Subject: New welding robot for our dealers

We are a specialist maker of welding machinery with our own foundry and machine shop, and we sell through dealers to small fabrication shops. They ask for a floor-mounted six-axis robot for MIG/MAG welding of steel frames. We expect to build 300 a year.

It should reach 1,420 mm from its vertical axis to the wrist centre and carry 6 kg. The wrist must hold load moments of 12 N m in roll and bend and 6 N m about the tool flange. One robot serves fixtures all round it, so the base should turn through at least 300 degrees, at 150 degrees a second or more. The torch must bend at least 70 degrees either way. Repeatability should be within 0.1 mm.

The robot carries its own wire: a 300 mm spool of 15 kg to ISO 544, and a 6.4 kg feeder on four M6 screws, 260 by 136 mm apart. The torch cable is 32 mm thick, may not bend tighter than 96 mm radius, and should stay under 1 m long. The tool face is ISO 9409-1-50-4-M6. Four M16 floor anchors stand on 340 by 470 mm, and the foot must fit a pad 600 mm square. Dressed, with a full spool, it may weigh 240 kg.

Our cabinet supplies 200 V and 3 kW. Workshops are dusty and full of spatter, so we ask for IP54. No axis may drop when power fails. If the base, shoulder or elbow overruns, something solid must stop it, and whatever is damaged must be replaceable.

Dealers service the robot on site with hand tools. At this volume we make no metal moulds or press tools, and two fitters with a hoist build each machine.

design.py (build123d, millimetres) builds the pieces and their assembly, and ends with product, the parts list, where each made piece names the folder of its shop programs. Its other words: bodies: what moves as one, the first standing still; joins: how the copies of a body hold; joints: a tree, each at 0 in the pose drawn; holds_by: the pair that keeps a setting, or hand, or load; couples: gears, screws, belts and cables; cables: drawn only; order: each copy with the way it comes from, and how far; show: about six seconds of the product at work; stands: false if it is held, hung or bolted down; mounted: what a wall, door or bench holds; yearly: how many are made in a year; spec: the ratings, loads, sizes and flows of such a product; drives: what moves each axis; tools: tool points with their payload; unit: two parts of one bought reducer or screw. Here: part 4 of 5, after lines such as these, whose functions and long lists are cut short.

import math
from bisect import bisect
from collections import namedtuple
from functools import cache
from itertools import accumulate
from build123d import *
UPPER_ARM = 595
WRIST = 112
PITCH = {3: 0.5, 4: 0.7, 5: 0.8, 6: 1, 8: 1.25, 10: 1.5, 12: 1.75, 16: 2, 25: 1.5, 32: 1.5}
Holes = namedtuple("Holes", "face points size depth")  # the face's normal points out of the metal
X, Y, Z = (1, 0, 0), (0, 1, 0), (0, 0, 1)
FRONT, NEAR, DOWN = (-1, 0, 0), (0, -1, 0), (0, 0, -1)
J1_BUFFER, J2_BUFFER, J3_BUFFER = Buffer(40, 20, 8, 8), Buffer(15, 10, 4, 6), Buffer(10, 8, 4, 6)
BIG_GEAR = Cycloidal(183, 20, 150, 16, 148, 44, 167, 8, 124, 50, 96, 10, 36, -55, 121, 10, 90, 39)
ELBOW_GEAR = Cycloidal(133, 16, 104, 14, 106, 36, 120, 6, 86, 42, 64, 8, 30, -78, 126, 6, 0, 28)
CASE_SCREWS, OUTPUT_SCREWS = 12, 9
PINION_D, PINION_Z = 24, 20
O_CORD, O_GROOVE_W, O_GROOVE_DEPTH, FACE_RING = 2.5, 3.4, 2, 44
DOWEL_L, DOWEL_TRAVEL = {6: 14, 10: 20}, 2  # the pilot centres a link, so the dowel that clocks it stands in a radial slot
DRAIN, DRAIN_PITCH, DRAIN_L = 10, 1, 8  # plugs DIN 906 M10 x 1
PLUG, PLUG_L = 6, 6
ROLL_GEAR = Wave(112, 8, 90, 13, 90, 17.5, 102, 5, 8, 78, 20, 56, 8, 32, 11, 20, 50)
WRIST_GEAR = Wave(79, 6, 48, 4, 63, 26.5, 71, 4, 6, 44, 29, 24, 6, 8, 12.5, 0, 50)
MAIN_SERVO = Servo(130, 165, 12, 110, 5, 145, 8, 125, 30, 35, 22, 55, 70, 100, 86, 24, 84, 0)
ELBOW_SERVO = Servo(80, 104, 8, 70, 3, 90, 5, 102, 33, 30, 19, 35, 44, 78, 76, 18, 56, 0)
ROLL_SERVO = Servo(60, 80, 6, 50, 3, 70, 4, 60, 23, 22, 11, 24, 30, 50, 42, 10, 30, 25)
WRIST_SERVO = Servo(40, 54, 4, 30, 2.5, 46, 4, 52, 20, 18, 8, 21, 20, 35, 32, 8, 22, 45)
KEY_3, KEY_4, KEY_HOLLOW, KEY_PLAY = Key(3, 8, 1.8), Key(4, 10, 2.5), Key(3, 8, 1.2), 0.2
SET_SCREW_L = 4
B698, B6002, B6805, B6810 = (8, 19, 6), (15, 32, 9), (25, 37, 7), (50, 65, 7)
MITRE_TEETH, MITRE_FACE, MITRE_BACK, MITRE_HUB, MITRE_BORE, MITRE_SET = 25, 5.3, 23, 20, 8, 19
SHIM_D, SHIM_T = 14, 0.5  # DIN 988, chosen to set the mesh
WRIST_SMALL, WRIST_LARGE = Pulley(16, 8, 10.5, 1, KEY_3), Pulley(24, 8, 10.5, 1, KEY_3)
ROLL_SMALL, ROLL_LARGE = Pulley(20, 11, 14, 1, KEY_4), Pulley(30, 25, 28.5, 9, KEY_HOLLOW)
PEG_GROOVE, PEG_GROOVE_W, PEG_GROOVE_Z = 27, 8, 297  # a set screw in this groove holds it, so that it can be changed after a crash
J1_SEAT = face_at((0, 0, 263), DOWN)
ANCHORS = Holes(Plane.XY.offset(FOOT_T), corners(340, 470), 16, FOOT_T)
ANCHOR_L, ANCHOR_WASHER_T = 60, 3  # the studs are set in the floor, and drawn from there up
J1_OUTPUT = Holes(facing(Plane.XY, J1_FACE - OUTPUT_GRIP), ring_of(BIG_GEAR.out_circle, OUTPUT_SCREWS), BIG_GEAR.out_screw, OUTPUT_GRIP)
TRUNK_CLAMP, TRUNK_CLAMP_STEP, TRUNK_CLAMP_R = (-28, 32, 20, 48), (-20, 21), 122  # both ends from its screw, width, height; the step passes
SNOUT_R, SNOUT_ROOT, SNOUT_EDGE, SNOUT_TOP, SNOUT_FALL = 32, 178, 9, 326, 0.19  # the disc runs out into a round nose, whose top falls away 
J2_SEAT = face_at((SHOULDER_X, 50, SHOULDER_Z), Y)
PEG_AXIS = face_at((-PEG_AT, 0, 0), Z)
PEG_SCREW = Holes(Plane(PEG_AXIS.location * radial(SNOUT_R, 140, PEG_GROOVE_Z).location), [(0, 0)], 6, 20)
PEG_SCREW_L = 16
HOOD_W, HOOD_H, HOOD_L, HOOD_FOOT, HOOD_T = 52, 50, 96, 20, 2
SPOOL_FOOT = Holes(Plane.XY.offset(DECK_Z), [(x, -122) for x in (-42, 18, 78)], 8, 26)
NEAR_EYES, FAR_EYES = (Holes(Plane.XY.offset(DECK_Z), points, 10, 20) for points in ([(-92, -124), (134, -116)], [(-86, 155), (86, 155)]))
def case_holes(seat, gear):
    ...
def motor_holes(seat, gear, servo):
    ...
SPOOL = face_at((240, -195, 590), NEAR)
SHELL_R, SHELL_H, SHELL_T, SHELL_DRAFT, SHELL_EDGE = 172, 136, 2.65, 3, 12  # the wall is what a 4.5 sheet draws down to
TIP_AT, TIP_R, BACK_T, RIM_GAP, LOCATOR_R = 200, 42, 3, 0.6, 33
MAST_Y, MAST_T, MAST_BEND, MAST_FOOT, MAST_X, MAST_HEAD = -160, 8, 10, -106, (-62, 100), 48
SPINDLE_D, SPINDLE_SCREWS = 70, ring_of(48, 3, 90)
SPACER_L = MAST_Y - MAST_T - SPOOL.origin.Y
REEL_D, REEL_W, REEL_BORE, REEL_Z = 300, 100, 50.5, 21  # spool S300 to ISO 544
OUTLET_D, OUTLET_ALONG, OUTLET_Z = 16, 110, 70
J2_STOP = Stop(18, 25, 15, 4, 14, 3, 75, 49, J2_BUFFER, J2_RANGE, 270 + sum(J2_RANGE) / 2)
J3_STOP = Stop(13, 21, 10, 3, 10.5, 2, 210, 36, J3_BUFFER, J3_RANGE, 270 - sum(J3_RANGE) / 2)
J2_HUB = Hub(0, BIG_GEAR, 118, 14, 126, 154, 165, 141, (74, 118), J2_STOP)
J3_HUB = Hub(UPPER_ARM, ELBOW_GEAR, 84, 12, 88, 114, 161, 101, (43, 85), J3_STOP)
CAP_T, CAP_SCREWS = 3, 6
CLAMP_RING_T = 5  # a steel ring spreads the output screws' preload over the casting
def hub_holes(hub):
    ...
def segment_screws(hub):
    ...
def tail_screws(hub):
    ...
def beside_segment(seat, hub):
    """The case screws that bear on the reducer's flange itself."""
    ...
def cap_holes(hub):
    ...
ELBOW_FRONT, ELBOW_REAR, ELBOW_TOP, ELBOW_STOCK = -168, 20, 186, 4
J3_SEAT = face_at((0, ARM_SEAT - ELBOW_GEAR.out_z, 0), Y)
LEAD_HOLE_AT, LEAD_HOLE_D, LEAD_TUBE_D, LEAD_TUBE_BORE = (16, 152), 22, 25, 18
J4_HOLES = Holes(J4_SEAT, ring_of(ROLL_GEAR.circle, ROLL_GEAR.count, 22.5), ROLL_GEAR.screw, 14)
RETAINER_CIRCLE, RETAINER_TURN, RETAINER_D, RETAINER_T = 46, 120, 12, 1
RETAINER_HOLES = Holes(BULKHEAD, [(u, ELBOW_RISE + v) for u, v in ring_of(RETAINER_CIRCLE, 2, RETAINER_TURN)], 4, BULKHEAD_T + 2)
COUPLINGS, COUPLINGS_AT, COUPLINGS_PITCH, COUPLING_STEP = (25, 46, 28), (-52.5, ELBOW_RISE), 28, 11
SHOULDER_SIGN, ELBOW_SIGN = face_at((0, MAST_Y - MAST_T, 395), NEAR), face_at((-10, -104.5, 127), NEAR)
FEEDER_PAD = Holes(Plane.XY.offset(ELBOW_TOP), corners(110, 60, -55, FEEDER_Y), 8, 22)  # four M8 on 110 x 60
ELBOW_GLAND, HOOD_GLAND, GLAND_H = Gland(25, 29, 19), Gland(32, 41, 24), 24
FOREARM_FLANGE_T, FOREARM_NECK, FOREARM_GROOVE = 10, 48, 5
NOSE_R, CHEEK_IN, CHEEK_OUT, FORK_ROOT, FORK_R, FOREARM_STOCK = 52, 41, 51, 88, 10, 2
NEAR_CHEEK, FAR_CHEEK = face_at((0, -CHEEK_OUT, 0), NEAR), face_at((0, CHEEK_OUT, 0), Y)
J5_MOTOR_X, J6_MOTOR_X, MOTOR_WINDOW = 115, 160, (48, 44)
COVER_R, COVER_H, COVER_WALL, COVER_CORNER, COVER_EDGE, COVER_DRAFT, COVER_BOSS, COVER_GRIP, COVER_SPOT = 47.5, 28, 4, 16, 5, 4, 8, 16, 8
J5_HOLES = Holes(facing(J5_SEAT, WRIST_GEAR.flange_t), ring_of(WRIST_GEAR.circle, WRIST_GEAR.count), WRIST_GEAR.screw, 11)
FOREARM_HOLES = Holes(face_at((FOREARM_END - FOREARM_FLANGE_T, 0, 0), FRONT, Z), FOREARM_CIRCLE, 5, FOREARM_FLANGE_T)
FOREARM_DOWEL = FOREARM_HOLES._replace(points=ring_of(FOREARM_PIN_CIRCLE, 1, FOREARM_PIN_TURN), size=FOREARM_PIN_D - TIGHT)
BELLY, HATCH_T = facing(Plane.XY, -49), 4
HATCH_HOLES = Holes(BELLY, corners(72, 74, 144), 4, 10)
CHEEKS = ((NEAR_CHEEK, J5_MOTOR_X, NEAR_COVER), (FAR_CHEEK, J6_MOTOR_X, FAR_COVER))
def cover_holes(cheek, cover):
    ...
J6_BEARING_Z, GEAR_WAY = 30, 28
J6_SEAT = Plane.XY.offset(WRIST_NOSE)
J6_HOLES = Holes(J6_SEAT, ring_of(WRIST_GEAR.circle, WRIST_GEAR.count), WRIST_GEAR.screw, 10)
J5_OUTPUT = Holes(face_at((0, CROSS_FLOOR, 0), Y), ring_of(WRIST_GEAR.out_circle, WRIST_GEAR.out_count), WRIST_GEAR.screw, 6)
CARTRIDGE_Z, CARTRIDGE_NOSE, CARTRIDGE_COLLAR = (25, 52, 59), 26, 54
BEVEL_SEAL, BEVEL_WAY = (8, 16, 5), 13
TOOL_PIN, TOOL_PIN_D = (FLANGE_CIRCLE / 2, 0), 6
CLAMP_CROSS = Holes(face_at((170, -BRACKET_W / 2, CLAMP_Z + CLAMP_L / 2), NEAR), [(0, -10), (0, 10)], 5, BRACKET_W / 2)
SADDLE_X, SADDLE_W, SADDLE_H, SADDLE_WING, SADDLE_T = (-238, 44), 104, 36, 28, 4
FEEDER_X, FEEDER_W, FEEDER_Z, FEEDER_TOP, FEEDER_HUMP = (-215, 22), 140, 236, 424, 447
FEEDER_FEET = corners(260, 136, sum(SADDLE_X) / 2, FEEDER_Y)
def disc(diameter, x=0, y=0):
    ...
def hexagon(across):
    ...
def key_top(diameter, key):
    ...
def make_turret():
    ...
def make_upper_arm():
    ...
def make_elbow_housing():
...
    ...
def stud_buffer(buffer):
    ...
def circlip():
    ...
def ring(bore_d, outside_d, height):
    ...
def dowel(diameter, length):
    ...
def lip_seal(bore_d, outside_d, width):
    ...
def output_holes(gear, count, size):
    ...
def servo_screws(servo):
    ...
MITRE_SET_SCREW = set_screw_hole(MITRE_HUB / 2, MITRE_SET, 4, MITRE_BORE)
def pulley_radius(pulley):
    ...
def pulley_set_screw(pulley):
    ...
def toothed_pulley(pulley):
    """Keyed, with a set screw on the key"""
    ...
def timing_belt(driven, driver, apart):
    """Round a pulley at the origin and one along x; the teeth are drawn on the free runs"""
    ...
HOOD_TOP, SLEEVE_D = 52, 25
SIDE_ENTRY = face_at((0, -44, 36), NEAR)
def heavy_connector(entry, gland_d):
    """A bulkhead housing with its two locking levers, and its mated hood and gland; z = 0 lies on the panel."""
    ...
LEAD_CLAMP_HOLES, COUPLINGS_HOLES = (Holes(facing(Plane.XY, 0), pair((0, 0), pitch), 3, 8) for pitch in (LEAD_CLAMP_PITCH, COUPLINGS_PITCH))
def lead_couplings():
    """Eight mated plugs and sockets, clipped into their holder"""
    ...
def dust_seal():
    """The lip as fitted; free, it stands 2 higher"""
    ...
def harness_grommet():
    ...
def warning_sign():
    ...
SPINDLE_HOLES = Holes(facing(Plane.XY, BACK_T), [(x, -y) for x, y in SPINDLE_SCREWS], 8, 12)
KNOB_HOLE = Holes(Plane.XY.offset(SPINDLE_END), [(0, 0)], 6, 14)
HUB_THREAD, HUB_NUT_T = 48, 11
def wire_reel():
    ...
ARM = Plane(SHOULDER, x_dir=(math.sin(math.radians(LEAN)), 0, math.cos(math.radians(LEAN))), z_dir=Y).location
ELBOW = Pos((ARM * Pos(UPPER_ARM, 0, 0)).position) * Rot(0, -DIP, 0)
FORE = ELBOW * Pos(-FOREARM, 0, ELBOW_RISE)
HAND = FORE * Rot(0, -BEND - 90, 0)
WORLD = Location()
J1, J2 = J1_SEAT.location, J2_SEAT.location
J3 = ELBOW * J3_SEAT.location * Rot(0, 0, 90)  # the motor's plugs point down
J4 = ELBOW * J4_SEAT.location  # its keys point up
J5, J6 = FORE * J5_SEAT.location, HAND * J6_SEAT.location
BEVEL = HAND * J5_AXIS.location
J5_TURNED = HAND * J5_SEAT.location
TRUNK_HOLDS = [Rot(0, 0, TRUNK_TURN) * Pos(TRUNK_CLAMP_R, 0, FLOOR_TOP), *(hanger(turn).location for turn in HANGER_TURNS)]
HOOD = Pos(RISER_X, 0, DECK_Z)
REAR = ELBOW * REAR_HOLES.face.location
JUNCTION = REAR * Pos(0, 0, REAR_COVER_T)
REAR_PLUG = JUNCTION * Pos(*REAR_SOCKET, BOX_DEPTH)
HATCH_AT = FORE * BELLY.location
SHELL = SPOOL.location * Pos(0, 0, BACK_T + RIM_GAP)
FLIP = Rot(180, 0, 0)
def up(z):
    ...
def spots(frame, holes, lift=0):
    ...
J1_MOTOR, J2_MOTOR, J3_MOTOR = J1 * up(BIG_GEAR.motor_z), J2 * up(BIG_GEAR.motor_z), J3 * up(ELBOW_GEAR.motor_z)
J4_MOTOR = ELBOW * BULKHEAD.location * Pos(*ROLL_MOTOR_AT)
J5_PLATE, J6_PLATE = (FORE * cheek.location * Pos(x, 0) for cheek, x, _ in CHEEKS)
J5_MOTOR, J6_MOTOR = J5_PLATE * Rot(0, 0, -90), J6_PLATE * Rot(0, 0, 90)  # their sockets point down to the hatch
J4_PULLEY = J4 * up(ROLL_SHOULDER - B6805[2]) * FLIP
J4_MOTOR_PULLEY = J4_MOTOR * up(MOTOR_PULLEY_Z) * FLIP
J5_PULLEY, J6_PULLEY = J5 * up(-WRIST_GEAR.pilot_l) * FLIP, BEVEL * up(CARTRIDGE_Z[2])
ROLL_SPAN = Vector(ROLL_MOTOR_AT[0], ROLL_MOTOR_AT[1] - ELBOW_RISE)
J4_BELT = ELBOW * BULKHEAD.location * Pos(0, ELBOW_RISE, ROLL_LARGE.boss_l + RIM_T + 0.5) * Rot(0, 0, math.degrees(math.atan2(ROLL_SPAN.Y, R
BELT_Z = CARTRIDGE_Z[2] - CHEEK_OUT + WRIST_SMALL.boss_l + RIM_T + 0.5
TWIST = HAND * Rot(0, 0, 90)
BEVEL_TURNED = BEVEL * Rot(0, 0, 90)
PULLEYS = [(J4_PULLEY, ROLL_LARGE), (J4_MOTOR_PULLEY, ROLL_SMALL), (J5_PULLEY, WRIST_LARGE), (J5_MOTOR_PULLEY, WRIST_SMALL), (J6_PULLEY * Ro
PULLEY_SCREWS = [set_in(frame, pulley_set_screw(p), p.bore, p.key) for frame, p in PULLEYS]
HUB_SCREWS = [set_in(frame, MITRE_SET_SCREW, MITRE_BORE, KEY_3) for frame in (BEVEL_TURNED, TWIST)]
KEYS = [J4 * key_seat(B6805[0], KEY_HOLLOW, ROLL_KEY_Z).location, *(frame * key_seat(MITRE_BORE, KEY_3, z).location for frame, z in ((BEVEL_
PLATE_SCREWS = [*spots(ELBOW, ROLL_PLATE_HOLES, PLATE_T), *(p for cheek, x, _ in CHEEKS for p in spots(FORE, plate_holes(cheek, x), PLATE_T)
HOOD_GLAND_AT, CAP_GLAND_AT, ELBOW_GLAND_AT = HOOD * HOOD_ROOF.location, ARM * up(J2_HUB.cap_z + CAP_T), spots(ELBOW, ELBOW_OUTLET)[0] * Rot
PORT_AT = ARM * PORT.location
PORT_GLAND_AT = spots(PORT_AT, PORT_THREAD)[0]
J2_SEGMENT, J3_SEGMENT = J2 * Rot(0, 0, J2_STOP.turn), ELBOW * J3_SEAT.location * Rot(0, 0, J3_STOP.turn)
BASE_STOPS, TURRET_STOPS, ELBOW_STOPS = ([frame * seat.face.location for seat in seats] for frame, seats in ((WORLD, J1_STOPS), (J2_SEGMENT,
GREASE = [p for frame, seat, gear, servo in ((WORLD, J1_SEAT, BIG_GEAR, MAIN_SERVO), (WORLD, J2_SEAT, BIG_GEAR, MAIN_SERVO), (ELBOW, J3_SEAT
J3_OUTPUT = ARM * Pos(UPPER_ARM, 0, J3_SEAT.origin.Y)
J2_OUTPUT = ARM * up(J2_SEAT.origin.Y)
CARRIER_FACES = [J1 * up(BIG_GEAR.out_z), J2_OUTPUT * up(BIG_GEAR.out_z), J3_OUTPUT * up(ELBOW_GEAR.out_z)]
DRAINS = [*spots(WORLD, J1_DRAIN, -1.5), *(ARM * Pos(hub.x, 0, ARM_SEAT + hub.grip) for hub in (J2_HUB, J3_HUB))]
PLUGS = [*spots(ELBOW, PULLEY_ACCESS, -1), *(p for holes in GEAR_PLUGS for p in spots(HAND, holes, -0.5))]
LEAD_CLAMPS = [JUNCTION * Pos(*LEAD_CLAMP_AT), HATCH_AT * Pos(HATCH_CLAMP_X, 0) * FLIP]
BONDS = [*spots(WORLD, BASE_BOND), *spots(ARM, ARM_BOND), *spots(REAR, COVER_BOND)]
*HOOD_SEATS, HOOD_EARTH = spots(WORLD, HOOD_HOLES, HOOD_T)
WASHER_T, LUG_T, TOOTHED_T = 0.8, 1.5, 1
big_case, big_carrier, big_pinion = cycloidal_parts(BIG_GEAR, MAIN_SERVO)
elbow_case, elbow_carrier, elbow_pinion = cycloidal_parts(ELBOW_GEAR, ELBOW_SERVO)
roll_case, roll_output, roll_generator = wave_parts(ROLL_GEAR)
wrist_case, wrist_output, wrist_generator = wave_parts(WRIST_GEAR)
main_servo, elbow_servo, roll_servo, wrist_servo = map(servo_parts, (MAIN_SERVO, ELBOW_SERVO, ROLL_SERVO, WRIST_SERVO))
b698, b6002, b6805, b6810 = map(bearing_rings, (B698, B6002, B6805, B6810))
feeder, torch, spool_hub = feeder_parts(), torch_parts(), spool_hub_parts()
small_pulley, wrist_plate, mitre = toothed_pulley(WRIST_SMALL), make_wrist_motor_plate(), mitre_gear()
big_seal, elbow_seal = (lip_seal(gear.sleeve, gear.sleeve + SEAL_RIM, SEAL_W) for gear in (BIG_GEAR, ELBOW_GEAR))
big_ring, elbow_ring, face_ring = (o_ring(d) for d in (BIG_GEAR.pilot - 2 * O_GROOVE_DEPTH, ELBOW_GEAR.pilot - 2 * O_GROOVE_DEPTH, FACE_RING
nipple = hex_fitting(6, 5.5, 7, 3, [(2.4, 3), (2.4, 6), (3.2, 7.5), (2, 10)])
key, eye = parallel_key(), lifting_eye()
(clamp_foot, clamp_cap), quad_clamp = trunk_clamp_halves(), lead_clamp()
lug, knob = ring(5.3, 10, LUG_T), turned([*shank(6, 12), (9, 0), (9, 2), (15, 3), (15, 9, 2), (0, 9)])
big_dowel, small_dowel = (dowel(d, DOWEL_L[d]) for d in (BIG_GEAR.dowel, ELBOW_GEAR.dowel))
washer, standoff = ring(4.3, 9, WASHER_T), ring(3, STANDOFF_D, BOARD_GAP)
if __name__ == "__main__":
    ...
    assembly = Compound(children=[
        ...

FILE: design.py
        *[p * stud_buffer(J1_BUFFER) for p in BASE_STOPS],  # J1 stop buffer
        *[p * clamp_foot for p in TRUNK_HOLDS],  # Cable clamp
        *[p * clamp_cap for p in TRUNK_HOLDS],  # Cable clamp cap
        *[p * up(TRUNK_CLAMP[3]) * cap_screw(6, 60) for p in TRUNK_HOLDS],  # Cable clamp screw
        *[Pos(*p) * turned([(0, 0), (ANCHORS.size / 2, 0), *tube_profile(0, ANCHORS.size, 0, ANCHOR_L)[3:]]) for p in ANCHORS.points],  # Anchor stud
        *[p * ring(17, 30, ANCHOR_WASHER_T) for p in spots(WORLD, ANCHORS)],  # Anchor washer
        *[p * plate_with(14.8, hexagon(24), [disc(ANCHORS.size)]) for p in spots(WORLD, ANCHORS, ANCHOR_WASHER_T)],  # Anchor nut
        dust_seal(),  # J1 dust seal-1
        # J1 and J2
        make_turret(),  # Turret-1
        PEG_AXIS.location * make_j1_stop_peg(),  # J1 stop peg-1
        PEG_SCREW.face.location * up(PEG_SCREW_L + PEG_GROOVE / 2 - SNOUT_R) * set_screw(PEG_SCREW.size, PEG_SCREW_L),  # Peg set screw with thread lock-1
        *[p * big_case for p in (J1, J2)],  # Main reducer case
        *[p * big_carrier for p in (J1, J2_OUTPUT)],  # Main reducer carrier
        *[p * big_pinion for p in (J1, J2)],  # Main input gear
        *[p * up(-BIG_GEAR.pilot_l / 2) * big_ring for p in (J1, J2)],  # Main O-ring
        *[p * up(MAIN_SERVO.pilot_l + 2) * big_seal for p in (J1_MOTOR, J2_MOTOR)],  # Main lip seal
        *[p * main_servo[0] for p in (J1_MOTOR, J2_MOTOR)],  # Main motor stator
        *[p * main_servo[1] for p in (J1_MOTOR, J2_MOTOR)],  # Main motor rotor
        *[p * main_servo[2] for p in (J1_MOTOR, J2_MOTOR)],  # Main motor brake
        *[p * main_servo[3] for p in (J1_MOTOR, J2_MOTOR)],  # Main motor encoder
        *[p * up(PINION_Z) * cap_screw(6, 35) for p in (J1, J2)],  # Main gear screw with thread lock
        *[p * cap_screw(8, 35) for holes in (case_holes(J1_SEAT, BIG_GEAR), beside_segment(J2_SEAT, J2_HUB)) for p in spots(WORLD, holes, BIG_GEAR.flange_t)],  # Main case screw
        *[p * cap_screw(10, 35) for p in spots(WORLD, J1_OUTPUT) + spots(ARM, hub_holes(J2_HUB), CLAMP_RING_T)],  # Main output screw
        *[p * Pos(-BIG_GEAR.out_circle / 2, 0, -DOWEL_L[BIG_GEAR.dowel] / 2) * big_dowel for p in CARRIER_FACES[:2]],  # Main dowel
        *[p * up(O_CORD / 2 - O_GROOVE_DEPTH) * face_ring for p in CARRIER_FACES],  # Carrier O-ring
        *[p * set_screw(DRAIN, DRAIN_L) for p in DRAINS],  # Drain plug
        *[p * cap_screw(8, 25) for seat in (J1_SEAT, J2_SEAT) for p in spots(WORLD, motor_holes(seat, BIG_GEAR, MAIN_SERVO), MAIN_SERVO.flange_t)],  # Main motor screw
        *[p * nipple for p in GREASE],  # Grease nipple
        J2_SEGMENT * make_j2_stop_segment(),  # J2 stop segment-1
        *[p * cap_screw(8, 50) for p in spots(J2_SEGMENT, segment_screws(J2_HUB))],  # J2 segment screw
        *[p * button_screw(8, 35) for p in spots(J2_SEGMENT, tail_screws(J2_HUB))],  # J2 tail screw
        *[p * stud_buffer(J2_BUFFER) for p in TURRET_STOPS],  # J2 stop buffer
        *[p * eye for holes in (NEAR_EYES, FAR_EYES) for p in spots(WORLD, holes)],  # Lifting eye
        HOOD * harness_grommet(),  # Harness grommet-1
        HOOD * make_harness_hood(),  # Harness hood-1
        *[p * conduit_gland(HOOD_GLAND) for p in (HOOD_GLAND_AT, CAP_GLAND_AT)],  # Harness gland
        *[p * up(-4) * plate_with(4, hexagon(HOOD_GLAND.across), [disc(HOOD_GLAND.size)]) for p in (HOOD * up(HOOD_H), ARM * up(J2_HUB.cap_z))],  # Gland nut
        *[p * button_screw(5, 10) for p in (*HOOD_SEATS, HOOD_EARTH * up(LUG_T))],  # Cover screw
        # spool
        make_spool_bracket(),  # Spool bracket-1
        *[p * warning_sign() for p in (SHOULDER_SIGN.location, ELBOW * ELBOW_SIGN.location)],  # Warning sign
        *[p * cap_screw(8, 20) for p in spots(WORLD, SPOOL_FOOT, MAST_T)],  # Bracket screw with thread lock
        SPOOL.location * up(-SPACER_L) * make_spool_spacer(),  # Spool spacer-1
        SPOOL.location * make_spool_back(),  # Spool back-1
        *[SPOOL.location * Pos(*p, BACK_T) * cap_screw(6, 12) for p in LOCATORS],  # Locating screw
        *[SPOOL.location * Pos(*p) * FLIP * lock_nut(6) for p in LOCATORS],  # Lock nut
        SPOOL.location * Pos(TIP_AT, 0) * make_cover_post(),  # Cover post-1
        SPOOL.location * Pos(TIP_AT, 0) * FLIP * cap_screw(6, 12),  # Post screw with thread lock-1
        SPOOL.location * spool_hub[0],  # Spool spindle-1
        SPOOL.location * spool_hub[1],  # Spool hub-1
        *[SPOOL.location * Pos(*p, -SPACER_L - MAST_T) * FLIP * cap_screw(8, 50) for p in SPINDLE_SCREWS],  # Spindle screw
        SPOOL.location * up(REEL_Z) * wire_reel(),  # Wire spool-1
        SPOOL.location * up(REEL_Z + REEL_W) * ring(HUB_THREAD, 72, HUB_NUT_T),  # Spool nut-1
        SHELL * make_spool_cover(),  # Spool cover-1
        *[p * knob for p in spots(SHELL, KNOB_CLEARANCE)],  # Cover knob
        SHELL * OUTLET.location * hex_fitting(OUTLET_D, 9, 22, 8, [(10, 8), (10, 26), (7, 28), (7, 40)], 4),  # Wire outlet-1
        SHELL * OUTLET.location * up(-SHELL_T - 4) * plate_with(4, hexagon(22), [disc(OUTLET_D)]),  # Outlet nut-1
        # upper arm
        ARM * make_upper_arm(),  # Upper arm-1
        ARM * hub_holes(J2_HUB).face.location * make_shoulder_clamp_ring(),  # Shoulder clamp ring-1
        ARM * hub_holes(J3_HUB).face.location * make_elbow_clamp_ring(),  # Elbow clamp ring-1
        ARM * up(J2_HUB.cap_z) * make_shoulder_cap(),  # Shoulder cap-1
        ARM * Pos(UPPER_ARM, 0, J3_HUB.cap_z) * make_elbow_cap(),  # Elbow cap-1
        *[p * button_screw(5, 10) for hub in (J2_HUB, J3_HUB) for p in spots(ARM, cap_holes(hub), CAP_T)],  # Cover screw
        PORT_AT * make_harness_plate(),  # Harness plate-1
        PORT_GLAND_AT * conduit_gland(ELBOW_GLAND),  # Conduit gland-1

        *[p * button_screw(4, 16) for p in spots(PORT_AT, PORT_SCREWS)],  # Harness plate screw
        # J3
        ELBOW * make_elbow_housing(),  # Elbow housing-1
        J3_SEGMENT * make_j3_stop_segment(),  # J3 stop segment-1
        *[p * cap_screw(6, 40) for p in spots(J3_SEGMENT, segment_screws(J3_HUB))],  # J3 segment screw
        *[p * button_screw(6, 30) for p in spots(J3_SEGMENT, tail_screws(J3_HUB))],  # J3 tail screw
        *[p * stud_buffer(J3_BUFFER) for p in ELBOW_STOPS],  # J3 stop buffer
        ELBOW_GLAND_AT * elbow_gland(ELBOW_GLAND),  # Elbow gland-1
        J3 * elbow_case,  # Elbow reducer case-1
        J3_OUTPUT * elbow_carrier,  # Elbow reducer carrier-1
        J3 * elbow_pinion,  # Elbow input gear-1
        J3 * up(-ELBOW_GEAR.pilot_l / 2) * elbow_ring,  # Elbow O-ring-1
        J3_MOTOR * up(ELBOW_SERVO.pilot_l + 2) * elbow_seal,  # Elbow lip seal-1
        J3_MOTOR * elbow_servo[0],  # Elbow motor stator-1
        J3_MOTOR * elbow_servo[1],  # Elbow motor rotor-1
        J3_MOTOR * elbow_servo[2],  # Elbow motor brake-1
        J3_MOTOR * elbow_servo[3],  # Elbow motor encoder-1
        J3 * up(PINION_Z) * cap_screw(6, 80),  # Elbow gear screw with thread lock-1
        *[p * cap_screw(6, 30) for p in spots(ELBOW, beside_segment(J3_SEAT, J3_HUB), ELBOW_GEAR.flange_t)],  # Elbow case screw
        *[p * cap_screw(8, 30) for p in spots(ARM, hub_holes(J3_HUB), CLAMP_RING_T)],  # Elbow output screw
        *[p * up(-DOWEL_L[ELBOW_GEAR.dowel] / 2) * small_dowel for p in (CARRIER_FACES[2] * Pos(-ELBOW_GEAR.out_circle / 2, 0), *spots(FORE, FOREARM_DOWEL, -FOREARM_FLANGE_T))],  # Dowel
        *[p * cap_screw(5, 16) for p in spots(ELBOW, motor_holes(J3_SEAT, ELBOW_GEAR, ELBOW_SERVO), ELBOW_SERVO.flange_t)],  # Elbow motor screw
        # J4
        J4 * roll_case,  # Roll reducer case-1
        J4 * roll_output,  # Roll flexspline-1
        J4 * roll_generator,  # Roll wave generator-1
        *[p * cap_screw(5, 20) for p in spots(ELBOW, J4_HOLES, ROLL_GEAR.flange_t)],  # Roll case screw
        J4 * make_roll_drive_shaft(),  # Roll drive shaft-1
        J4 * make_shaft_guard(),  # Shaft guard-1
        J4 * up(ROLL_SHOULDER - B6805[2]) * b6805[0],  # Roll bearing inner-1
        J4 * up(ROLL_SHOULDER - B6805[2]) * b6805[1],  # Roll bearing outer-1
        *[p * ring(4.3, RETAINER_D, RETAINER_T) for p in spots(ELBOW, RETAINER_HOLES)],  # Retaining washer
        *[p * cap_screw(4, 10) for p in spots(ELBOW, RETAINER_HOLES, RETAINER_T)],  # Retaining screw with thread lock
        J4_PULLEY * toothed_pulley(ROLL_LARGE),  # Roll pulley 30-1
        J4_MOTOR_PULLEY * toothed_pulley(ROLL_SMALL),  # Roll pulley 20-1
        J4_BELT * timing_belt(ROLL_LARGE, ROLL_SMALL, ROLL_SPAN.length),  # J4 belt-1
        J4_MOTOR * make_roll_motor_plate(),  # Roll motor plate-1
        J4_MOTOR * roll_servo[0],  # Roll motor stator-1
        J4_MOTOR * roll_servo[1],  # Roll motor rotor-1
        J4_MOTOR * roll_servo[2],  # Roll motor brake-1
        J4_MOTOR * roll_servo[3],  # Roll motor encoder-1
        *[J4_MOTOR * Pos(*p, -ROLL_SERVO.flange_t) * FLIP * cap_screw(4, 10) for p in servo_screws(ROLL_SERVO)],  # Roll motor screw
        *[p * washer for p in PLATE_SCREWS],  # Plate washer
        *[p * up(WASHER_T) * cap_screw(4, 12) for p in PLATE_SCREWS],  # Plate screw
        *[p * set_screw(3, SET_SCREW_L) for p in PULLEY_SCREWS],  # Pulley set screw with thread lock
        *[p * set_screw(4, SET_SCREW_L) for p in HUB_SCREWS],  # Hub set screw with thread lock
        *[p * key for p in KEYS],  # Key
        *[p * set_screw(PLUG, PLUG_L) for p in PLUGS],  # Screw plug with thread sealant
        J4 * make_roll_flange(),  # Roll flange-1
        J4 * make_cable_tube(),  # Cable tube-1
        *[p * cap_screw(5, 25) for p in spots(J4, J4_OUTPUT)],  # Roll output screw
        REAR * make_elbow_cover(),  # Elbow cover-1
        REAR * Pos(*LEAD_HOLE_AT) * make_lead_tube(),  # Lead tube-1
        REAR_PLUG * heavy_connector(SIDE_ENTRY, SLEEVE_D + 5),  # Elbow connector-1
        JUNCTION * make_junction_box(),  # Junction box-1
        *[p * cap_screw(4, 10) for p in spots(JUNCTION, REAR_SOCKET_HOLES, 4)],  # Connector screw
        *[p * cap_screw(4, 16) for p in spots(JUNCTION, BOX_SCREWS)],  # Elbow cover screw
        *[p * quad_clamp for p in LEAD_CLAMPS],  # Lead clamp
        JUNCTION * Pos(*COUPLINGS_AT) * lead_couplings(),  # Lead couplings-1
        *[REAR * Pos(*p) * FLIP * button_screw(3, 10) for p in REAR_FIXINGS],  # Lead clamp screw
        *[HATCH_AT * Pos(*p, HATCH_T) * button_screw(3, 10) for p in HATCH_FIXINGS],  # Lead clamp screw
        # feeder
        ELBOW * up(ELBOW_TOP) * make_feeder_bracket(),  # Feeder bracket-1
        *[p * cap_screw(8, 16) for p in spots(ELBOW, FEEDER_PAD, SADDLE_T)],  # Pad screw with thread lock
        ELBOW * feeder[0],  # Feeder case-1
        ELBOW * feeder[1],  # Feeder drive-1
        ELBOW * feeder[2],  # Feeder window-1
        ELBOW * feeder[3],  # Feed rolls-1
        *[ELBOW * Pos(*p, FEEDER_Z) * cap_screw(6, 25) for p in FEEDER_FEET],  # Feeder screw
        *[ELBOW * Pos(*p, ELBOW_TOP + SADDLE_H) * FLIP * lock_nut(6) for p in FEEDER_FEET],  # Lock nut
        # forearm, J5 and J6
        FORE * make_forearm(),  # Forearm-1
        *[p * cap_screw(5, 25) for p in spots(FORE, FOREARM_HOLES)],  # Forearm screw
        HATCH_AT * make_forearm_hatch(),  # Forearm hatch-1
        *[p * button_screw(4, 12) for p in spots(FORE, HATCH_HOLES, HATCH_T)],  # Hatch screw
        *[p * wrist_case for p in (J5, J6)],  # Wrist reducer case
        *[p * wrist_output for p in (J5_TURNED, J6)],  # Wrist flexspline
        *[p * wrist_generator for p in (J5, TWIST * J6_SEAT.location)],  # Wrist wave generator
        *[p * cap_screw(4, 14) for p in spots(FORE, J5_HOLES, WRIST_GEAR.flange_t) + spots(HAND, J6_HOLES, WRIST_GEAR.flange_t)],  # Wrist case screw
        *[p * wrist_plate for p in (J5_PLATE, J6_PLATE)],  # Wrist motor plate
        *[p * wrist_servo[0] for p in (J5_MOTOR, J6_MOTOR)],  # Wrist motor stator
        *[p * wrist_servo[1] for p in (J5_MOTOR, J6_MOTOR)],  # Wrist motor rotor
        *[p * wrist_servo[2] for p in (J5_MOTOR, J6_MOTOR)],  # Wrist motor brake
        *[p * wrist_servo[3] for p in (J5_MOTOR, J6_MOTOR)],  # Wrist motor encoder
        *[m * Pos(*p, -WRIST_SERVO.flange_t) * FLIP * cap_screw(4, 8) for m in (J5_MOTOR, J6_MOTOR) for p in servo_screws(WRIST_SERVO)],  # Wrist motor screw
        J5_PULLEY * toothed_pulley(WRIST_LARGE),  # Wrist pulley 24-1
        *[p * small_pulley for p, _ in PULLEYS[3:]],  # Wrist pulley 16
        FORE * NEAR_CHEEK.location * up(BELT_Z) * timing_belt(WRIST_LARGE, WRIST_SMALL, J5_MOTOR_X),  # J5 belt-1
        FORE * FAR_CHEEK.location * up(BELT_Z) * timing_belt(WRIST_SMALL, WRIST_SMALL, J6_MOTOR_X),  # J6 belt-1
        FORE * NEAR_CHEEK.location * make_j5_belt_cover(),  # J5 belt cover-1
        FORE * FAR_CHEEK.location * make_j6_belt_cover(),  # J6 belt cover-1
        *[p * cap_screw(4, 25) for cheek, _, cover in CHEEKS for p in spots(FORE, cover_holes(cheek, cover), COVER_GRIP)],  # Belt cover screw
        HAND * make_wrist_body(),  # Wrist body-1
        *[p * cap_screw(4, 12) for p in spots(HAND, J5_OUTPUT)],  # Bend output screw
        BEVEL * make_bevel_cartridge(),  # Bevel cartridge-1
        *[p * cap_screw(3, 30) for p in spots(BEVEL, CARTRIDGE_SCREWS)],  # Cartridge screw
        BEVEL_TURNED * make_bevel_shaft(),  # Bevel shaft-1
        *[BEVEL * up(z) * b698[0] for z in (CARTRIDGE_Z[0], CARTRIDGE_Z[2] - B698[2])],  # Bevel bearing inner
        *[BEVEL * up(z) * b698[1] for z in (CARTRIDGE_Z[0], CARTRIDGE_Z[2] - B698[2])],  # Bevel bearing outer
        BEVEL * up(CHEEK_OUT - B6810[2]) * b6810[0],  # Cheek bearing inner-1
        BEVEL * up(CHEEK_OUT - B6810[2]) * b6810[1],  # Cheek bearing outer-1
        BEVEL * up(BEVEL_SEAL_Z + BEVEL_SEAL[2]) * FLIP * lip_seal(*BEVEL_SEAL),  # Bevel lip seal-1
        *[p * mitre for p in (BEVEL_TURNED, TWIST)],  # Mitre gear
        *[p * up(MITRE_BACK) * ring(MITRE_BORE + 0.05, SHIM_D, SHIM_T) for p in (BEVEL_TURNED, TWIST)],  # Gear shim
        TWIST * make_twist_shaft(),  # Twist shaft-1
        HAND * up(J6_BEARING_Z) * b6002[0],  # Twist bearing inner-1
        HAND * up(J6_BEARING_Z) * b6002[1],  # Twist bearing outer-1
        HAND * up(CIRCLIP_Z) * circlip(),  # Circlip-1
        HAND * make_tool_flange(),  # Tool flange-1
        *[p * cap_screw(4, 10) for p in spots(HAND, J6_OUTPUT)],  # Twist output screw with thread lock
        # torch
        HAND * Pos(*TOOL_PIN, WRIST - TOOL_PIN_DEPTH + 1) * dowel(TOOL_PIN_D, 14),  # Tool pin-1
        HAND * make_torch_bracket(),  # Torch bracket-1
        *[p * cap_screw(6, 16) for p in spots(HAND, BRACKET_HUB)],  # Tool flange screw
        *[p * cap_screw(6, 20) for p in spots(HAND, BRACKET_FOOT)],  # Torch bracket screw
        *[p * small_dowel for p in spots(HAND, CLAMP_DOWELS, 2 - CLAMP_DOWELS.depth)],  # Clamp dowel
        HAND * make_torch_clamp(),  # Torch clamp-1
        *[p * cap_screw(5, 45) for p in spots(HAND, CLAMP_CROSS)],  # Clamp screw
        HAND * torch[0],  # Torch boot-1
        HAND * torch[1],  # Torch body-1
        HAND * torch[2],  # Torch neck-1
        HAND * torch[3],  # Gas nozzle-1
    ])


# ================================================================ product
def n(name, first=1, last=None):
    return [f"{name}-{k}" for k in range(first, (last or first) + 1)]


def ones(*names, copy=1):
    return [f"{name}-{copy}" for name in names]


def point(frame, *p):
    return [round(v, 3) for v in (frame * Pos(*p)).position] if p else [round(v, 3) for v in frame.position]


def way(frame, direction=Z):
    return [round(v, 6) + 0 for v in (frame * Pos(*direction)).position - frame.position]


def made(material, finish, *names):
    return {name: {"folder": name.lower().replace(" ", "_"), "material": material, "finish": finish} for name in names}


def screws(finish="blackened steel", **kinds):
    return {name.replace("_", " "): {"bought": kind, "finish": finish} for name, kind in kinds.items()}


def female(*patterns):
    return [{"male": False, "d": h.size, "pitch": PITCH[h.size], "from": point(p), "to": point(p, 0, 0, -h.depth)} for h in patterns for p in spots(WORLD, h)]


def thread(male, d, pitch, start, end):
    return [{"male": male, "d": d, "pitch": pitch, "from": [0, 0, start], "to": [0, 0, end]}]


def part_of(name, material, finish, grams, threads=None):
    return {"bought": name, "material": material, "finish": finish, "grams": grams, **({"threads": threads} if threads else {})}


def motor(size, name, servo, grams, cap="black plastic"):
    end = female(Holes(Plane.XY.offset(servo.shaft_l), [(0, 0)], 6, 20)) if servo.shaft > 12 else None
    return {f"{size} motor stator": part_of(name, "steel", "#15181c paint", grams[0]), f"{size} motor rotor": part_of(name, "steel", "steel", grams[1], end),
            f"{size} motor brake": part_of(name, "steel", "aluminium", grams[2]), f"{size} motor encoder": part_of(name, "plastic", cap, grams[3])}


def cycloidal(size, name, gear, grams):
    return {f"{size} reducer case": part_of(name, "steel", "steel", grams[0]), f"{size} input gear": part_of(name, "steel", "steel", grams[2]),
            f"{size} reducer carrier": part_of(name, "steel", "blackened steel", grams[1], female(output_holes(gear, OUTPUT_SCREWS, gear.out_screw)))}


def strain_wave(size, name, gear, grams):
    return {f"{size} reducer case": part_of(name, "steel", "blackened steel", grams[0]), f"{size} wave generator": part_of(name, "steel", "steel", grams[2]),
            f"{size} flexspline": part_of(name, "steel", "steel", grams[1], female(output_holes(gear, gear.out_count, gear.screw)))}


def bearing(place, number, size, grams):
    name = f"ball bearing {number}-2RS " + " x ".join(map(str, size))
    return {f"{place} bearing {half}": part_of(name, "steel", "steel", round(share * grams, 1)) for half, share in (("inner", 0.3), ("outer", 0.7))}


YELLOW, DARK, BLACK = "#f2b705 paint", "#172636 paint", "#14171b paint"
FEEDER = "robot wire feeder, four rolls, 24 V 80 W, with gas valve and Euro socket"
TORCH = "air-cooled MIG robot torch 350 A, insulated, with shock sensor"
SPOOL_HUB = "wire spool hub for 300 mm spools, with drive pin and friction brake"
PIECES = {
    **made("ductile iron", DARK, "Base"), **made("cast iron", DARK, "Base cover"), **made("ductile iron", YELLOW, "Turret"),
    **made("mild steel S235", "#46525c paint", "Foot plate"), **made("alloy steel 42CrMo4", YELLOW, "J1 stop peg"),
    **made("aluminium A356", YELLOW, "Upper arm", "Elbow housing", "Forearm", "Wrist body", "J5 belt cover", "J6 belt cover"),
    **made("aluminium 6061-T6", YELLOW, "Roll flange"), **made("aluminium 5052-H32", YELLOW, "Shoulder cap", "Elbow cap", "Elbow cover", "Forearm hatch"),
    **made("aluminium A356", "#9a9ca2 paint", "Junction box"), **made("steel C45", "blackened steel", "Shoulder clamp ring", "Elbow clamp ring"),
    **made("steel DC01", DARK, "Connector panel", "Battery door"), **made("aluminium 5052-H32", "aluminium", "Harness plate"), **made("aluminium 5052-H32", "#aab2ba paint", "Rating plate"),
    **made("steel DC01", BLACK, "Harness hood"), **made("mild steel S235", BLACK, "Spool bracket", "Feeder bracket"), **made("aluminium 5052-H32", BLACK, "Spool back"),
    **made("ABS", "#141c24 plastic", "Spool cover"), **made("mild steel S235", "zinc steel", "Roll motor plate", "Wrist motor plate"),
    **made("aluminium 6061-T6", "aluminium", "Spool spacer", "Cover post", "Bevel cartridge", "Torch clamp"),
    **made("aluminium 5052-H32", "aluminium", "Torch bracket"), **made("steel C45", "blackened steel", "Roll drive shaft", "Bevel shaft", "Twist shaft", "Tool flange"),
    **made("alloy steel 42CrMo4", "blackened steel", "J1 stop block", "J2 stop segment", "J3 stop segment"), **made("PA12", "white plastic", "Shaft guard", "Lead tube"),
    **made("acetal (POM)", "white plastic", "Cable tube"), **made("FR4", "green plastic", "Battery board"),
    **motor("Main", "AC servo motor, 130 frame, 200 V 1.8 kW, 6 N m, 3000 rpm (4000 at most), with 24 V brake 12 N m and 17-bit absolute encoder", MAIN_SERVO, (5000, 2000, 1100, 200)),
    **motor("Elbow", "AC servo motor, 80 frame, 200 V 750 W, 2.4 N m, 3000 rpm (6000 at most), with 24 V brake 3.2 N m and 17-bit absolute encoder", ELBOW_SERVO, (1750, 750, 600, 100), "#9a9ca2 plastic"),
    **motor("Roll", "AC servo motor, 60 frame, 200 V 200 W, 0.64 N m, 3000 rpm (6000 at most), with 24 V brake 1.3 N m, 17-bit absolute encoder and flying leads", ROLL_SERVO, (700, 260, 290, 50)),
    **motor("Wrist", "AC servo motor, 40 frame, 200 V 100 W, 0.32 N m, 3000 rpm (6000 at most), with 24 V brake 0.35 N m and 17-bit absolute encoder", WRIST_SERVO, (340, 110, 140, 30)),
    **cycloidal("Main", "cycloidal reducer size 60N, 121:1, 600 N m, with angular-contact main bearings and output seal", BIG_GEAR, (3300, 5600, 300)),
    **cycloidal("Elbow", "cycloidal reducer size 25N, 126:1, 245 N m, with angular-contact main bearings and output seal", ELBOW_GEAR, (1600, 2200, 350)),
    **strain_wave("Roll", "hollow strain wave reducer size 25, 50:1, sealed, with crossed roller bearing", ROLL_GEAR, (620, 520, 260)),
    **strain_wave("Wrist", "strain wave reducer size 17, 50:1, sealed, with crossed roller bearing and input shaft", WRIST_GEAR, (380, 170, 90)),
    **bearing("Roll", 6805, B6805, 22), **bearing("Bevel", 698, B698, 7), **bearing("Twist", 6002, B6002, 32), **bearing("Cheek", 6810, B6810, 52),
    "Mitre gear": part_of("mitre gear, module 1, 25 teeth, hardened, bore 8 with keyway 3", "steel", "blackened steel", 25, female(MITRE_SET_SCREW._replace(depth=4.6))),
    "Gear shim": part_of("shim ring DIN 988 8 x 14 x 0.5", "steel", "steel", 0.4), "Key": part_of("parallel key DIN 6885 A 3 x 3 x 8", "steel", "steel", 0.5),
    "Circlip": {**part_of("circlip DIN 472 32 x 1.2", "spring steel", "blackened steel", 2.2), "flexible": True},
    **{name: part_of(f"timing pulley HTD {p.teeth}-5M-09, one flange, bore {p.bore} H7 with keyway {p.key.width} and M3 thread", "aluminium", "aluminium", grams,
                     female(pulley_set_screw(p)._replace(depth=pulley_radius(p) - key_top(p.bore, p.key) - KEY_PLAY)))
       for name, p, grams in (("Wrist pulley 16", WRIST_SMALL, 11), ("Wrist pulley 24", WRIST_LARGE, 29), ("Roll pulley 20", ROLL_SMALL, 17), ("Roll pulley 30", ROLL_LARGE, 37))},
    "J4 belt": part_of("timing belt HTD 245-5M-9, 5 mm pitch", "rubber", "black rubber", 9), "J5 belt": part_of("timing belt HTD 330-5M-9, 5 mm pitch", "rubber", "black rubber", 12),
    "J6 belt": part_of("timing belt HTD 400-5M-9, 5 mm pitch", "rubber", "black rubber", 14),
    "Main O-ring": {"bought": "ORING 146x2.5", "material": "rubber NBR"}, "Elbow O-ring": {"bought": "ORING 100x2.5", "material": "rubber NBR"},
    "Carrier O-ring": {"bought": "ORING 44x2.5", "material": "rubber NBR"}, "Bevel lip seal": part_of("radial lip seal 8 x 16 x 5", "rubber NBR", "black rubber", 2),
    "Drain plug": part_of("screw plug DIN 906 M10 x 1", "steel", "zinc steel", 4, thread(True, DRAIN, DRAIN_PITCH, 0, -DRAIN_L)),
    "Main lip seal": part_of("radial lip seal 36 x 52 x 7", "rubber NBR", "black rubber", 14), "Elbow lip seal": part_of("radial lip seal 30 x 46 x 7", "rubber NBR", "black rubber", 12),
    "J1 dust seal": part_of("self-adhesive lip seal strip 5 x 11, 1020 long", "rubber NBR", "black rubber", 28),
    "Grease nipple": part_of("grease nipple DIN 71412 M6", "steel", "zinc steel", 3, thread(True, 6, 1, 0, -5.5)),
    **{name: part_of(f"conduit gland M{gland.size} x 1.5 with strain relief", "brass", "#d5d9dd paint", grams, thread(True, gland.size, PITCH[gland.size], 0, -8))
       for name, gland, grams in (("Conduit gland", ELBOW_GLAND, 45), ("Harness gland", HOOD_GLAND, 95))},
    "Elbow gland": part_of("swivel elbow conduit gland M25 x 1.5, 90 degrees, with strain relief", "brass", "#d5d9dd paint", 150, thread(True, ELBOW_GLAND.size, PITCH[ELBOW_GLAND.size], 0, -8)),
    **{f"{joint} stop buffer": part_of(f"polyurethane buffer {b.d} x {b.height}, 95 Shore A, on a steel plate with M{b.stud} stud", "steel", "black rubber", grams, thread(True, b.stud, PITCH[b.stud], 0, -b.stud_l))
       for joint, b, grams in (("J1", J1_BUFFER, 54), ("J2", J2_BUFFER, 4), ("J3", J3_BUFFER, 2))},
    "Anchor stud": part_of("bonded anchor stud M16, set in the floor", "steel", "zinc steel", 80, thread(True, ANCHORS.size, PITCH[ANCHORS.size], ANCHOR_L, 0)),
    "Gland nut": part_of("lock nut M32 x 1.5", "brass", "#d5d9dd paint", 20, thread(False, HOOD_GLAND.size, PITCH[HOOD_GLAND.size], 0, 4)),
    "Toothed washer": part_of("serrated washer DIN 6798 A 5.3, for the earth", "steel", "zinc steel", 0.3),
    "Retaining washer": part_of("large washer ISO 7093-1 M4, 4.3 x 12 x 1", "steel", "zinc steel", 0.8),
    "Lifting eye": part_of("eye bolt DIN 580 M10", "steel", "zinc steel", 110, thread(True, 10, PITCH[10], 0, -17)),
    "Earth lug": part_of("ring terminal M5 for the protective earth", "copper", "copper", 0.8),
    "Warning sign": part_of("self-adhesive aluminium sign 50 x 40 x 0.8, printed: prop the arm before the shoulder or elbow motor comes out", "aluminium", "#f07a13 paint", 4.3),
    "Base connector": part_of("inlet from the cabinet (one for 200 V power, one for the encoders), heavy-duty connector Han 10B, 42 poles 10 A, keyed, with two levers and top-entry hood", "aluminium", "#4a5058 paint", 380),
    "Elbow connector": part_of("heavy-duty connector Han 10B, 42 poles 10 A, keyed, bulkhead housing with two levers and front-entry hood", "aluminium", "#9a9ca2 paint", 380),
    "Cable clamp": part_of("foot of a split twin cable clamp for 24 and 20 mm", "PA6", "black plastic", 28), "Cable clamp cap": part_of("cap of a split twin cable clamp for 24 and 20 mm", "PA6", "black plastic", 11),
    "Harness grommet": part_of("split cable grommet 40 x 84 with strain relief, for 24 and 20 mm", "rubber NBR", "black rubber", 40),
    "Lead clamp": part_of("hinged strain relief clamp for four 4.5 mm cables, with M3 inserts", "PA6", "black plastic", 8, female(LEAD_CLAMP_HOLES)),
    "Lead couplings": part_of("eight keyed 6-pole plugs and sockets, 250 V 13 A, in a holder with M3 inserts", "PA6", "grey plastic", 34, female(COUPLINGS_HOLES)),
    "Spool spindle": part_of(SPOOL_HUB, "steel", "zinc steel", 600, female(SPINDLE_HOLES, KNOB_HOLE)),
    "Spool hub": part_of(SPOOL_HUB, "PA6", "black plastic", 180, thread(True, HUB_THREAD, 3, REEL_Z + REEL_W - 2, REEL_Z + REEL_W + HUB_NUT_T)),
    "Spool nut": part_of("knurled spool nut M48 x 3", "PA6", "black plastic", 30, thread(False, HUB_THREAD, 3, 0, HUB_NUT_T)),
    "Wire spool": part_of("spool S300 with 15 kg of welding wire 1.2 mm", "steel", "copper", 15700),
    "Cover knob": part_of("knurled knob with M6 x 12 stud", "steel", "black plastic", 14, thread(True, 6, 1, 0, -12)),
    "Wire outlet": part_of("quick coupling for wire conduit, M16 x 1.5", "brass", "chrome", 70, thread(True, OUTLET_D, 1.5, 0, -9)),
    "Outlet nut": part_of("lock nut M16 x 1.5", "brass", "brass", 8, thread(False, OUTLET_D, 1.5, 0, 4)),
    "Feeder case": part_of(FEEDER, "steel", "#0b4f9c paint", 2900), "Feeder drive": part_of(FEEDER, "PA6", "black plastic", 3100),
    "Feeder window": part_of(FEEDER, "PC", "clear", 25), "Feed rolls": part_of(FEEDER, "steel", "steel", 370),
    "Torch boot": part_of(TORCH, "PA6", "black rubber", 120), "Torch body": part_of(TORCH, "aluminium", "aluminium", 800),
    "Torch neck": part_of(TORCH, "copper", "black plastic", 260), "Gas nozzle": part_of(TORCH, "copper", "copper", 90),
    **screws("zinc steel", Plate_washer="ISO7089 M4", Cover_screw="ISO7380 M5x10", Small_screw="ISO7380 M4x8", Standoff="STANDOFF M3x8", Earth_screw="ISO4762 M5x16", Earth_nut="ISO7040 M5", Lock_nut="ISO7040 M6"),
    **screws("zinc steel", Bond_screw="ISO7380 M5x8", Side_screw="ISO7380 M5x20", Harness_plate_screw="ISO7380 M4x16", Hatch_screw="ISO7380 M4x12", Lead_clamp_screw="ISO7380 M3x10", Anchor_washer="ISO7089 M16", Anchor_nut="ISO4032 M16"),
    **screws(Board_screw="ISO4762 M3x6", Cable_clamp_screw="ISO4762 M6x60", Main_gear_screw_with_thread_lock="ISO4762 M6x35", Main_case_screw="ISO4762 M8x35", Main_output_screw="ISO4762 M10x35",
             Main_motor_screw="ISO4762 M8x25", Bracket_screw_with_thread_lock="ISO4762 M8x20", Spindle_screw="ISO4762 M8x50", Elbow_gear_screw_with_thread_lock="ISO4762 M6x80", Elbow_case_screw="ISO4762 M6x30",
             Elbow_output_screw="ISO4762 M8x30", Elbow_motor_screw="ISO4762 M5x16", Roll_case_screw="ISO4762 M5x20", Roll_motor_screw="ISO4762 M4x10", Plate_screw="ISO4762 M4x12",
             Pulley_set_screw_with_thread_lock="ISO4026 M3x4", Hub_set_screw_with_thread_lock="ISO4026 M4x4", Peg_set_screw_with_thread_lock="ISO4026 M6x16",
             Roll_output_screw="ISO4762 M5x25", Elbow_cover_screw="ISO4762 M4x16", Pad_screw_with_thread_lock="ISO4762 M8x16",
             Feeder_screw="ISO4762 M6x25", Forearm_screw="ISO4762 M5x25", Wrist_case_screw="ISO4762 M4x14", Wrist_motor_screw="ISO4762 M4x8", Belt_cover_screw="ISO4762 M4x25",
             Bend_output_screw="ISO4762 M4x12", Cartridge_screw="ISO4762 M3x30", Twist_output_screw_with_thread_lock="ISO4762 M4x10", Torch_bracket_screw="ISO4762 M6x20", Clamp_screw="ISO4762 M5x45"),
    **screws(Stop_block_screw_with_thread_lock="ISO4762 M10x30", Foot_screw_with_thread_lock="ISO10642 M10x25", J2_segment_screw="ISO4762 M8x50", J3_segment_screw="ISO4762 M6x40", Tool_flange_screw="ISO4762 M6x16"),
    **screws(J2_tail_screw="ISO7380 M8x35", J3_tail_screw="ISO7380 M6x30"),
    **screws(Connector_screw="ISO4762 M4x10", Locating_screw="ISO4762 M6x12", Post_screw_with_thread_lock="ISO4762 M6x12", Screw_plug_with_thread_sealant="ISO4026 M6x6", Retaining_screw_with_thread_lock="ISO4762 M4x10"),
    **screws("steel", Tool_pin="ISO2338 6x14", Dowel="ISO2338 6x14", Clamp_dowel="ISO2338 6x14", Main_dowel="ISO2338 10x20"),
}


def motor_case(size, copy=1):
    return ones(f"{size} motor stator", f"{size} motor brake", f"{size} motor encoder", copy=copy)


def whole_motor(size, copy=1):
    return motor_case(size, copy) + n(f"{size} motor rotor", copy)


FEEDER_UNIT, TORCH_UNIT = ones("Feeder case", "Feeder drive", "Feeder window", "Feed rolls"), ones("Torch body", "Torch boot", "Torch neck", "Gas nozzle")

BODIES = {
    "base": ones("Base", "Main reducer carrier"),
    "turret": [*ones("Turret", "Harness grommet", "Harness hood", "Harness gland", "Gland nut", "Spool bracket", "Spool spacer", "Spool back", "Spool spindle", "Spool cover", "Cover post", "Post screw with thread lock", "Wire outlet", "Outlet nut"),
               *motor_case("Main"), *motor_case("Main", 2), *n("Main reducer case", 1, 2), *n("Main O-ring", 1, 2), *n("Main lip seal", 1, 2), *n("Main case screw", 1, 19), *n("Main motor screw", 1, 8),
               *n("Grease nipple", 1, 2), "Earth lug-3", *ones("J1 stop peg", "Peg set screw with thread lock", "J2 stop segment", "Warning sign"), *n("J2 segment screw", 1, 3), *n("J2 tail screw", 1, 2), *n("J2 stop buffer", 1, 2),
               *n("Lifting eye", 1, 4), *n("Cover screw", 7, 10), *n("Locating screw", 1, 2), *n("Lock nut", 1, 2),
               *n("Cable clamp", 2, 3), *n("Cable clamp cap", 2, 3), *n("Cable clamp screw", 2, 3), *n("Cover knob", 1, 2), *n("Bracket screw with thread lock", 1, 3), *n("Spindle screw", 1, 3)],
    "upper arm": [*ones("Upper arm", "Shoulder cap", "Elbow cap", "Shoulder clamp ring", "Elbow clamp ring", "Elbow reducer carrier", "Dowel", "Harness plate", "Conduit gland"),
                  *ones("Main reducer carrier", "Main dowel", "Bond screw", "Harness gland", "Gland nut", copy=2), "Earth lug-5", *n("Main output screw", 10, 18), *n("Elbow output screw", 1, 9),
                  *n("Carrier O-ring", 2, 3), *n("Drain plug", 2, 3), *n("Cover screw", 11, 22), *n("Harness plate screw", 1, 4)],
    "elbow": [*ones("Elbow housing", "Elbow reducer case", "Elbow O-ring", "Elbow lip seal", "Roll reducer case", "Roll bearing outer", "J4 belt", "Roll motor plate", "Elbow cover", "Elbow connector", "Feeder bracket"),
              *ones("Junction box", "Shaft guard", "Lead tube", "Lead clamp", "Lead couplings", "Elbow gland", "J3 stop segment", "Screw plug with thread sealant"), *ones("Grease nipple", "Bond screw", copy=3),
              "Earth lug-6", "Warning sign-2", *n("Lead clamp screw", 1, 4), *n("J3 stop buffer", 1, 2), *n("J3 segment screw", 1, 2), *n("J3 tail screw", 1, 2), *n("Retaining washer", 1, 2), *n("Retaining screw with thread lock", 1, 2),
              *motor_case("Elbow"), *motor_case("Roll"), *FEEDER_UNIT, *n("Elbow case screw", 1, 8), *n("Elbow motor screw", 1, 4), *n("Roll case screw", 1, 8),
              *n("Roll motor screw", 1, 4), *n("Plate washer", 1, 4), *n("Plate screw", 1, 4), *n("Connector screw", 1, 4), *n("Elbow cover screw", 1, 5), *n("Pad screw with thread lock", 1, 4), *n("Feeder screw", 1, 4), *n("Lock nut", 3, 6)],
    "forearm": [*ones("Forearm", "Roll flexspline", "Roll flange", "Cable tube", "Forearm hatch", "Wrist reducer case", "J5 belt", "J6 belt", "J5 belt cover", "J6 belt cover", "Cheek bearing outer"),
                *ones("Dowel", "Lead clamp", copy=2), *n("Lead clamp screw", 5, 6), *n("Hatch screw", 1, 4),
                *motor_case("Wrist"), *motor_case("Wrist", 2), *n("Roll output screw", 1, 8), *n("Forearm screw", 1, 8), *n("Wrist case screw", 1, 6), *n("Wrist motor plate", 1, 2),
                *n("Wrist motor screw", 1, 4), *n("Plate washer", 5, 10), *n("Plate screw", 5, 10), *n("Belt cover screw", 1, 8)],
    "wrist": [*ones("Wrist body", "Wrist flexspline", "Bevel cartridge", "Bevel lip seal", "Cheek bearing inner", "Twist bearing outer", "Circlip"), "Wrist reducer case-2", *n("Bevel bearing outer", 1, 2),
              *n("Bend output screw", 1, 6), *n("Cartridge screw", 1, 4), *n("Wrist case screw", 7, 12), *n("Screw plug with thread sealant", 2, 3)],
    "flange": [*ones("Tool flange", "Tool pin", "Torch bracket", "Torch clamp"), "Wrist flexspline-2", *TORCH_UNIT, *n("Twist output screw with thread lock", 1, 6),
               *n("Tool flange screw", 1, 4), *n("Torch bracket screw", 1, 2), *n("Clamp dowel", 1, 2), *n("Clamp screw", 1, 2)],
    "J1 rotor": ones("Main motor rotor", "Main input gear", "Main gear screw with thread lock"),
    "J2 rotor": ones("Main motor rotor", "Main input gear", "Main gear screw with thread lock", copy=2),
    "J3 rotor": ones("Elbow motor rotor", "Elbow input gear", "Elbow gear screw with thread lock"),
    "J4 input": ones("Roll wave generator", "Roll drive shaft", "Roll bearing inner", "Roll pulley 30", "Pulley set screw with thread lock", "Key"),
    "J4 rotor": [*ones("Roll motor rotor", "Roll pulley 20"), "Pulley set screw with thread lock-2"],
    "J5 input": [*ones("Wrist wave generator", "Wrist pulley 24"), "Pulley set screw with thread lock-3"],
    "J5 rotor": [*ones("Wrist motor rotor", "Wrist pulley 16"), "Pulley set screw with thread lock-4"],
    "J6 input": [*ones("Twist shaft", "Twist bearing inner"), *ones("Wrist wave generator", "Mitre gear", "Gear shim", "Hub set screw with thread lock", copy=2), "Key-4"],
    "J6 bevel": [*ones("Bevel shaft", "Mitre gear", "Gear shim", "Hub set screw with thread lock"), *n("Bevel bearing inner", 1, 2), *n("Key", 2, 3), "Wrist pulley 16-2", "Pulley set screw with thread lock-5"],
    "J6 rotor": ["Wrist motor rotor-2", "Wrist pulley 16-3", "Pulley set screw with thread lock-6"],
    "spool": ones("Spool hub", "Wire spool", "Spool nut"),
}


def hinge(name, on, moves, frame, direction=Z, limits=None, pose=0):
    return {"name": name, "type": "hinge", "on": on, "moves": moves, "at": point(frame), "axis": way(frame, direction), **({"range": [v - pose for v in limits]} if limits else {})}


def put(copies, frame=None, direction=Z, travel=60):
    return {"put": [copies] if isinstance(copies, str) else copies, **({"from": way(frame, direction), "travel": travel} if frame else {})}


def group(name, *work):
    return {"group": name, "steps": list(work)}


def reducer_steps(size, copy, seat, motor_face, case_screws, pin, face_ring):
    """The lip seal from the motor's side, then the cycloidal reducer with its O-rings and dowel from the other."""
    return [put(n(f"{size} lip seal", copy), motor_face, DOWN, 40),
            group(f"{size} reducer {copy}", put(ones(f"{size} reducer case", f"{size} reducer carrier", copy=copy)), put(n(f"{size} O-ring", copy), seat, DOWN, 20),
                  put(pin, seat, Z, 15), put(n("Carrier O-ring", face_ring), seat, Z, 15)),
            put(f"@{size} reducer {copy}", seat, Z, 70), put(case_screws, seat, Z, 70)]


def motor_steps(size, copy, seat, motor_screws, nipple):
    return [group(f"{size} motor {copy}", put(whole_motor(size, copy)), put(n(f"{size} input gear", copy), seat, Z, 60), put(n(f"{size} gear screw with thread lock", copy), seat, Z, 90)),
            put(f"@{size} motor {copy}", seat, DOWN, 130), put(motor_screws, seat, DOWN, 40), put(n("Grease nipple", nipple), seat, DOWN, 30)]


def each(name, frames, first=1, travel=20):
    """Copies that go in one by one, each along its own axis."""
    return [put(n(name, first + k), frame, Z, travel) for k, frame in enumerate(frames)]


def stop_steps(joint, frame, seats, stop):
    """A stop segment gets its buffers on the bench, and goes on with the last case screws of its reducer."""
    return [group(f"{joint} stop", put(f"{joint} stop segment-1"), *each(f"{joint} stop buffer", seats, travel=10)), put(f"@{joint} stop", frame, Z, 50),
            put(n(f"{joint} segment screw", 1, stop.screws), frame, Z, 70), put(n(f"{joint} tail screw", 1, 2), frame, Z, 70)]


def bond_steps(k):
    return [put(n("Earth lug", 3 + k), BONDS[k - 1], Z, 10), put(n("Bond screw", k), BONDS[k - 1], Z, 15)]


def belt_motor_steps(name, motor_parts, frame, plate, motor_screws, pulley, k, fixings):
    """A motor gets its plate and pulley on the bench, and goes in through its window."""
    return [group(name, put(motor_parts), put(plate, frame, Z, 30), put(motor_screws, frame, DOWN, 15), put(pulley, frame, Z, 20), put(n("Pulley set screw with thread lock", k), PULLEY_SCREWS[k - 1], Z, 20)),
            put("@" + name, frame, Z, 140), put(n("Plate washer", *fixings), frame, Z, 30), put(n("Plate screw", *fixings), frame, Z, 40)]


# The screws of drives and stops are grade 12.9; those in A356, which is aged to T6, have about two diameters of thread or a steel ring under their heads.
# Covers, caps, the hatch and the panel are bedded in liquid gasket, which is no piece
ORDER = [
    group("base", put("Base-1"), put("Cable clamp-1", WORLD, Z, 280), put("Cable clamp cap-1", WORLD, Z, 280), put("Cable clamp screw-1", WORLD, Z, 280), put("J1 dust seal-1", WORLD, Z, 20),
          put("J1 stop block-1", WORLD, Z, 70), put(n("Stop block screw with thread lock", 1, 4), WORLD, Z, 80), *each("J1 stop buffer", BASE_STOPS),
          put("Drain plug-1", DRAINS[0], Z, 20), *bond_steps(1)),
    # J1 is built upside down, the turret on a stand: the base is lowered onto pilot and dowel and screwed from above, the foot plate follows, and the whole is turned over.
    group("J1", put("Turret-1"), put("J1 stop peg-1", WORLD, DOWN, 40), put("Peg set screw with thread lock-1", PEG_SCREW.face.location, Z, 25),
          *reducer_steps("Main", 1, J1, J1_MOTOR, n("Main case screw", 1, 12), "Main dowel-1", 1),
          *(put(n(name, 2, 3), WORLD, DOWN, 70) for name in ("Cable clamp", "Cable clamp cap", "Cable clamp screw")), put("@base", WORLD, DOWN, 120), put(n("Main output screw", 1, 9), WORLD, DOWN, 45),
          put("Foot plate-1", WORLD, DOWN, 30), put(n("Foot screw with thread lock", 1, 8), WORLD, DOWN, 35)),
    put("@J1"), put(n("Lifting eye", 1, 4), WORLD, Z, 20), *motor_steps("Main", 1, J1, n("Main motor screw", 1, 4), 1),
    *reducer_steps("Main", 2, J2, J2_MOTOR, n("Main case screw", 13, 19), "Main dowel-2", 2), *motor_steps("Main", 2, J2, n("Main motor screw", 5, 8), 2), *stop_steps("J2", J2, TURRET_STOPS, J2_STOP),
    group("upper arm", put("Upper arm-1"), *bond_steps(2), put(n("Drain plug", 2, 3), ARM, Z, 70)),
    put("@upper arm", ARM, Z, 80), put("Shoulder clamp ring-1", ARM, Z, 70), put(n("Main output screw", 10, 18), ARM, Z, 90),
    group("elbow", put("Elbow housing-1"), put("Warning sign-2", ELBOW, NEAR, 20), put("Elbow gland-1", ELBOW_GLAND_AT, Z, 20),
          *reducer_steps("Elbow", 1, J3, J3_MOTOR, n("Elbow case screw", 1, 8), "Dowel-1", 3), *stop_steps("J3", J3, ELBOW_STOPS, J3_STOP),
          *motor_steps("Elbow", 1, J3, n("Elbow motor screw", 1, 4), 3),
          # The bearing is pressed in by its outer ring, which the washers then hold, and the shaft slides into it.
          put(ones("Roll bearing inner", "Roll bearing outer"), J4, DOWN, 45), put(n("Retaining washer", 1, 2), J4, DOWN, 35), put(n("Retaining screw with thread lock", 1, 2), J4, DOWN, 45),
          put("Shaft guard-1", J4, Z, 160), put("Roll drive shaft-1", J4, Z, 190), put("Key-1", KEYS[0], Z, 6),
          put("Roll pulley 30-1", J4, DOWN, 35), put("Pulley set screw with thread lock-1", PULLEY_SCREWS[0], Z, 70), put("Screw plug with thread sealant-1", PLUGS[0], Z, 15),
          put(ones("Roll reducer case", "Roll flexspline", "Roll wave generator"), J4, Z, 50), put(n("Roll case screw", 1, 8), J4, Z, 40),
          *belt_motor_steps("J4 motor", whole_motor("Roll"), J4_MOTOR, "Roll motor plate-1", n("Roll motor screw", 1, 4), "Roll pulley 20-1", 2, (1, 4)),
          {"put": ["J4 belt-1"], "in_place": "wound"},  # an endless belt, slipped on with the motor plate slack
          group("J4 flange", put("Roll flange-1"), put("Cable tube-1", J4, DOWN, 30)), put("@J4 flange", J4, Z, 220), put(n("Roll output screw", 1, 8), J4, Z, 40)),
    put("@elbow", ARM, DOWN, 60), put("Elbow clamp ring-1", ARM, Z, 70), put(n("Elbow output screw", 1, 9), ARM, Z, 90),
    group("forearm", put("Forearm-1"), put("Dowel-2", J4, DOWN, 15)), put("@forearm", J4, Z, 30), put(n("Forearm screw", 1, 8), J4, Z, 30),
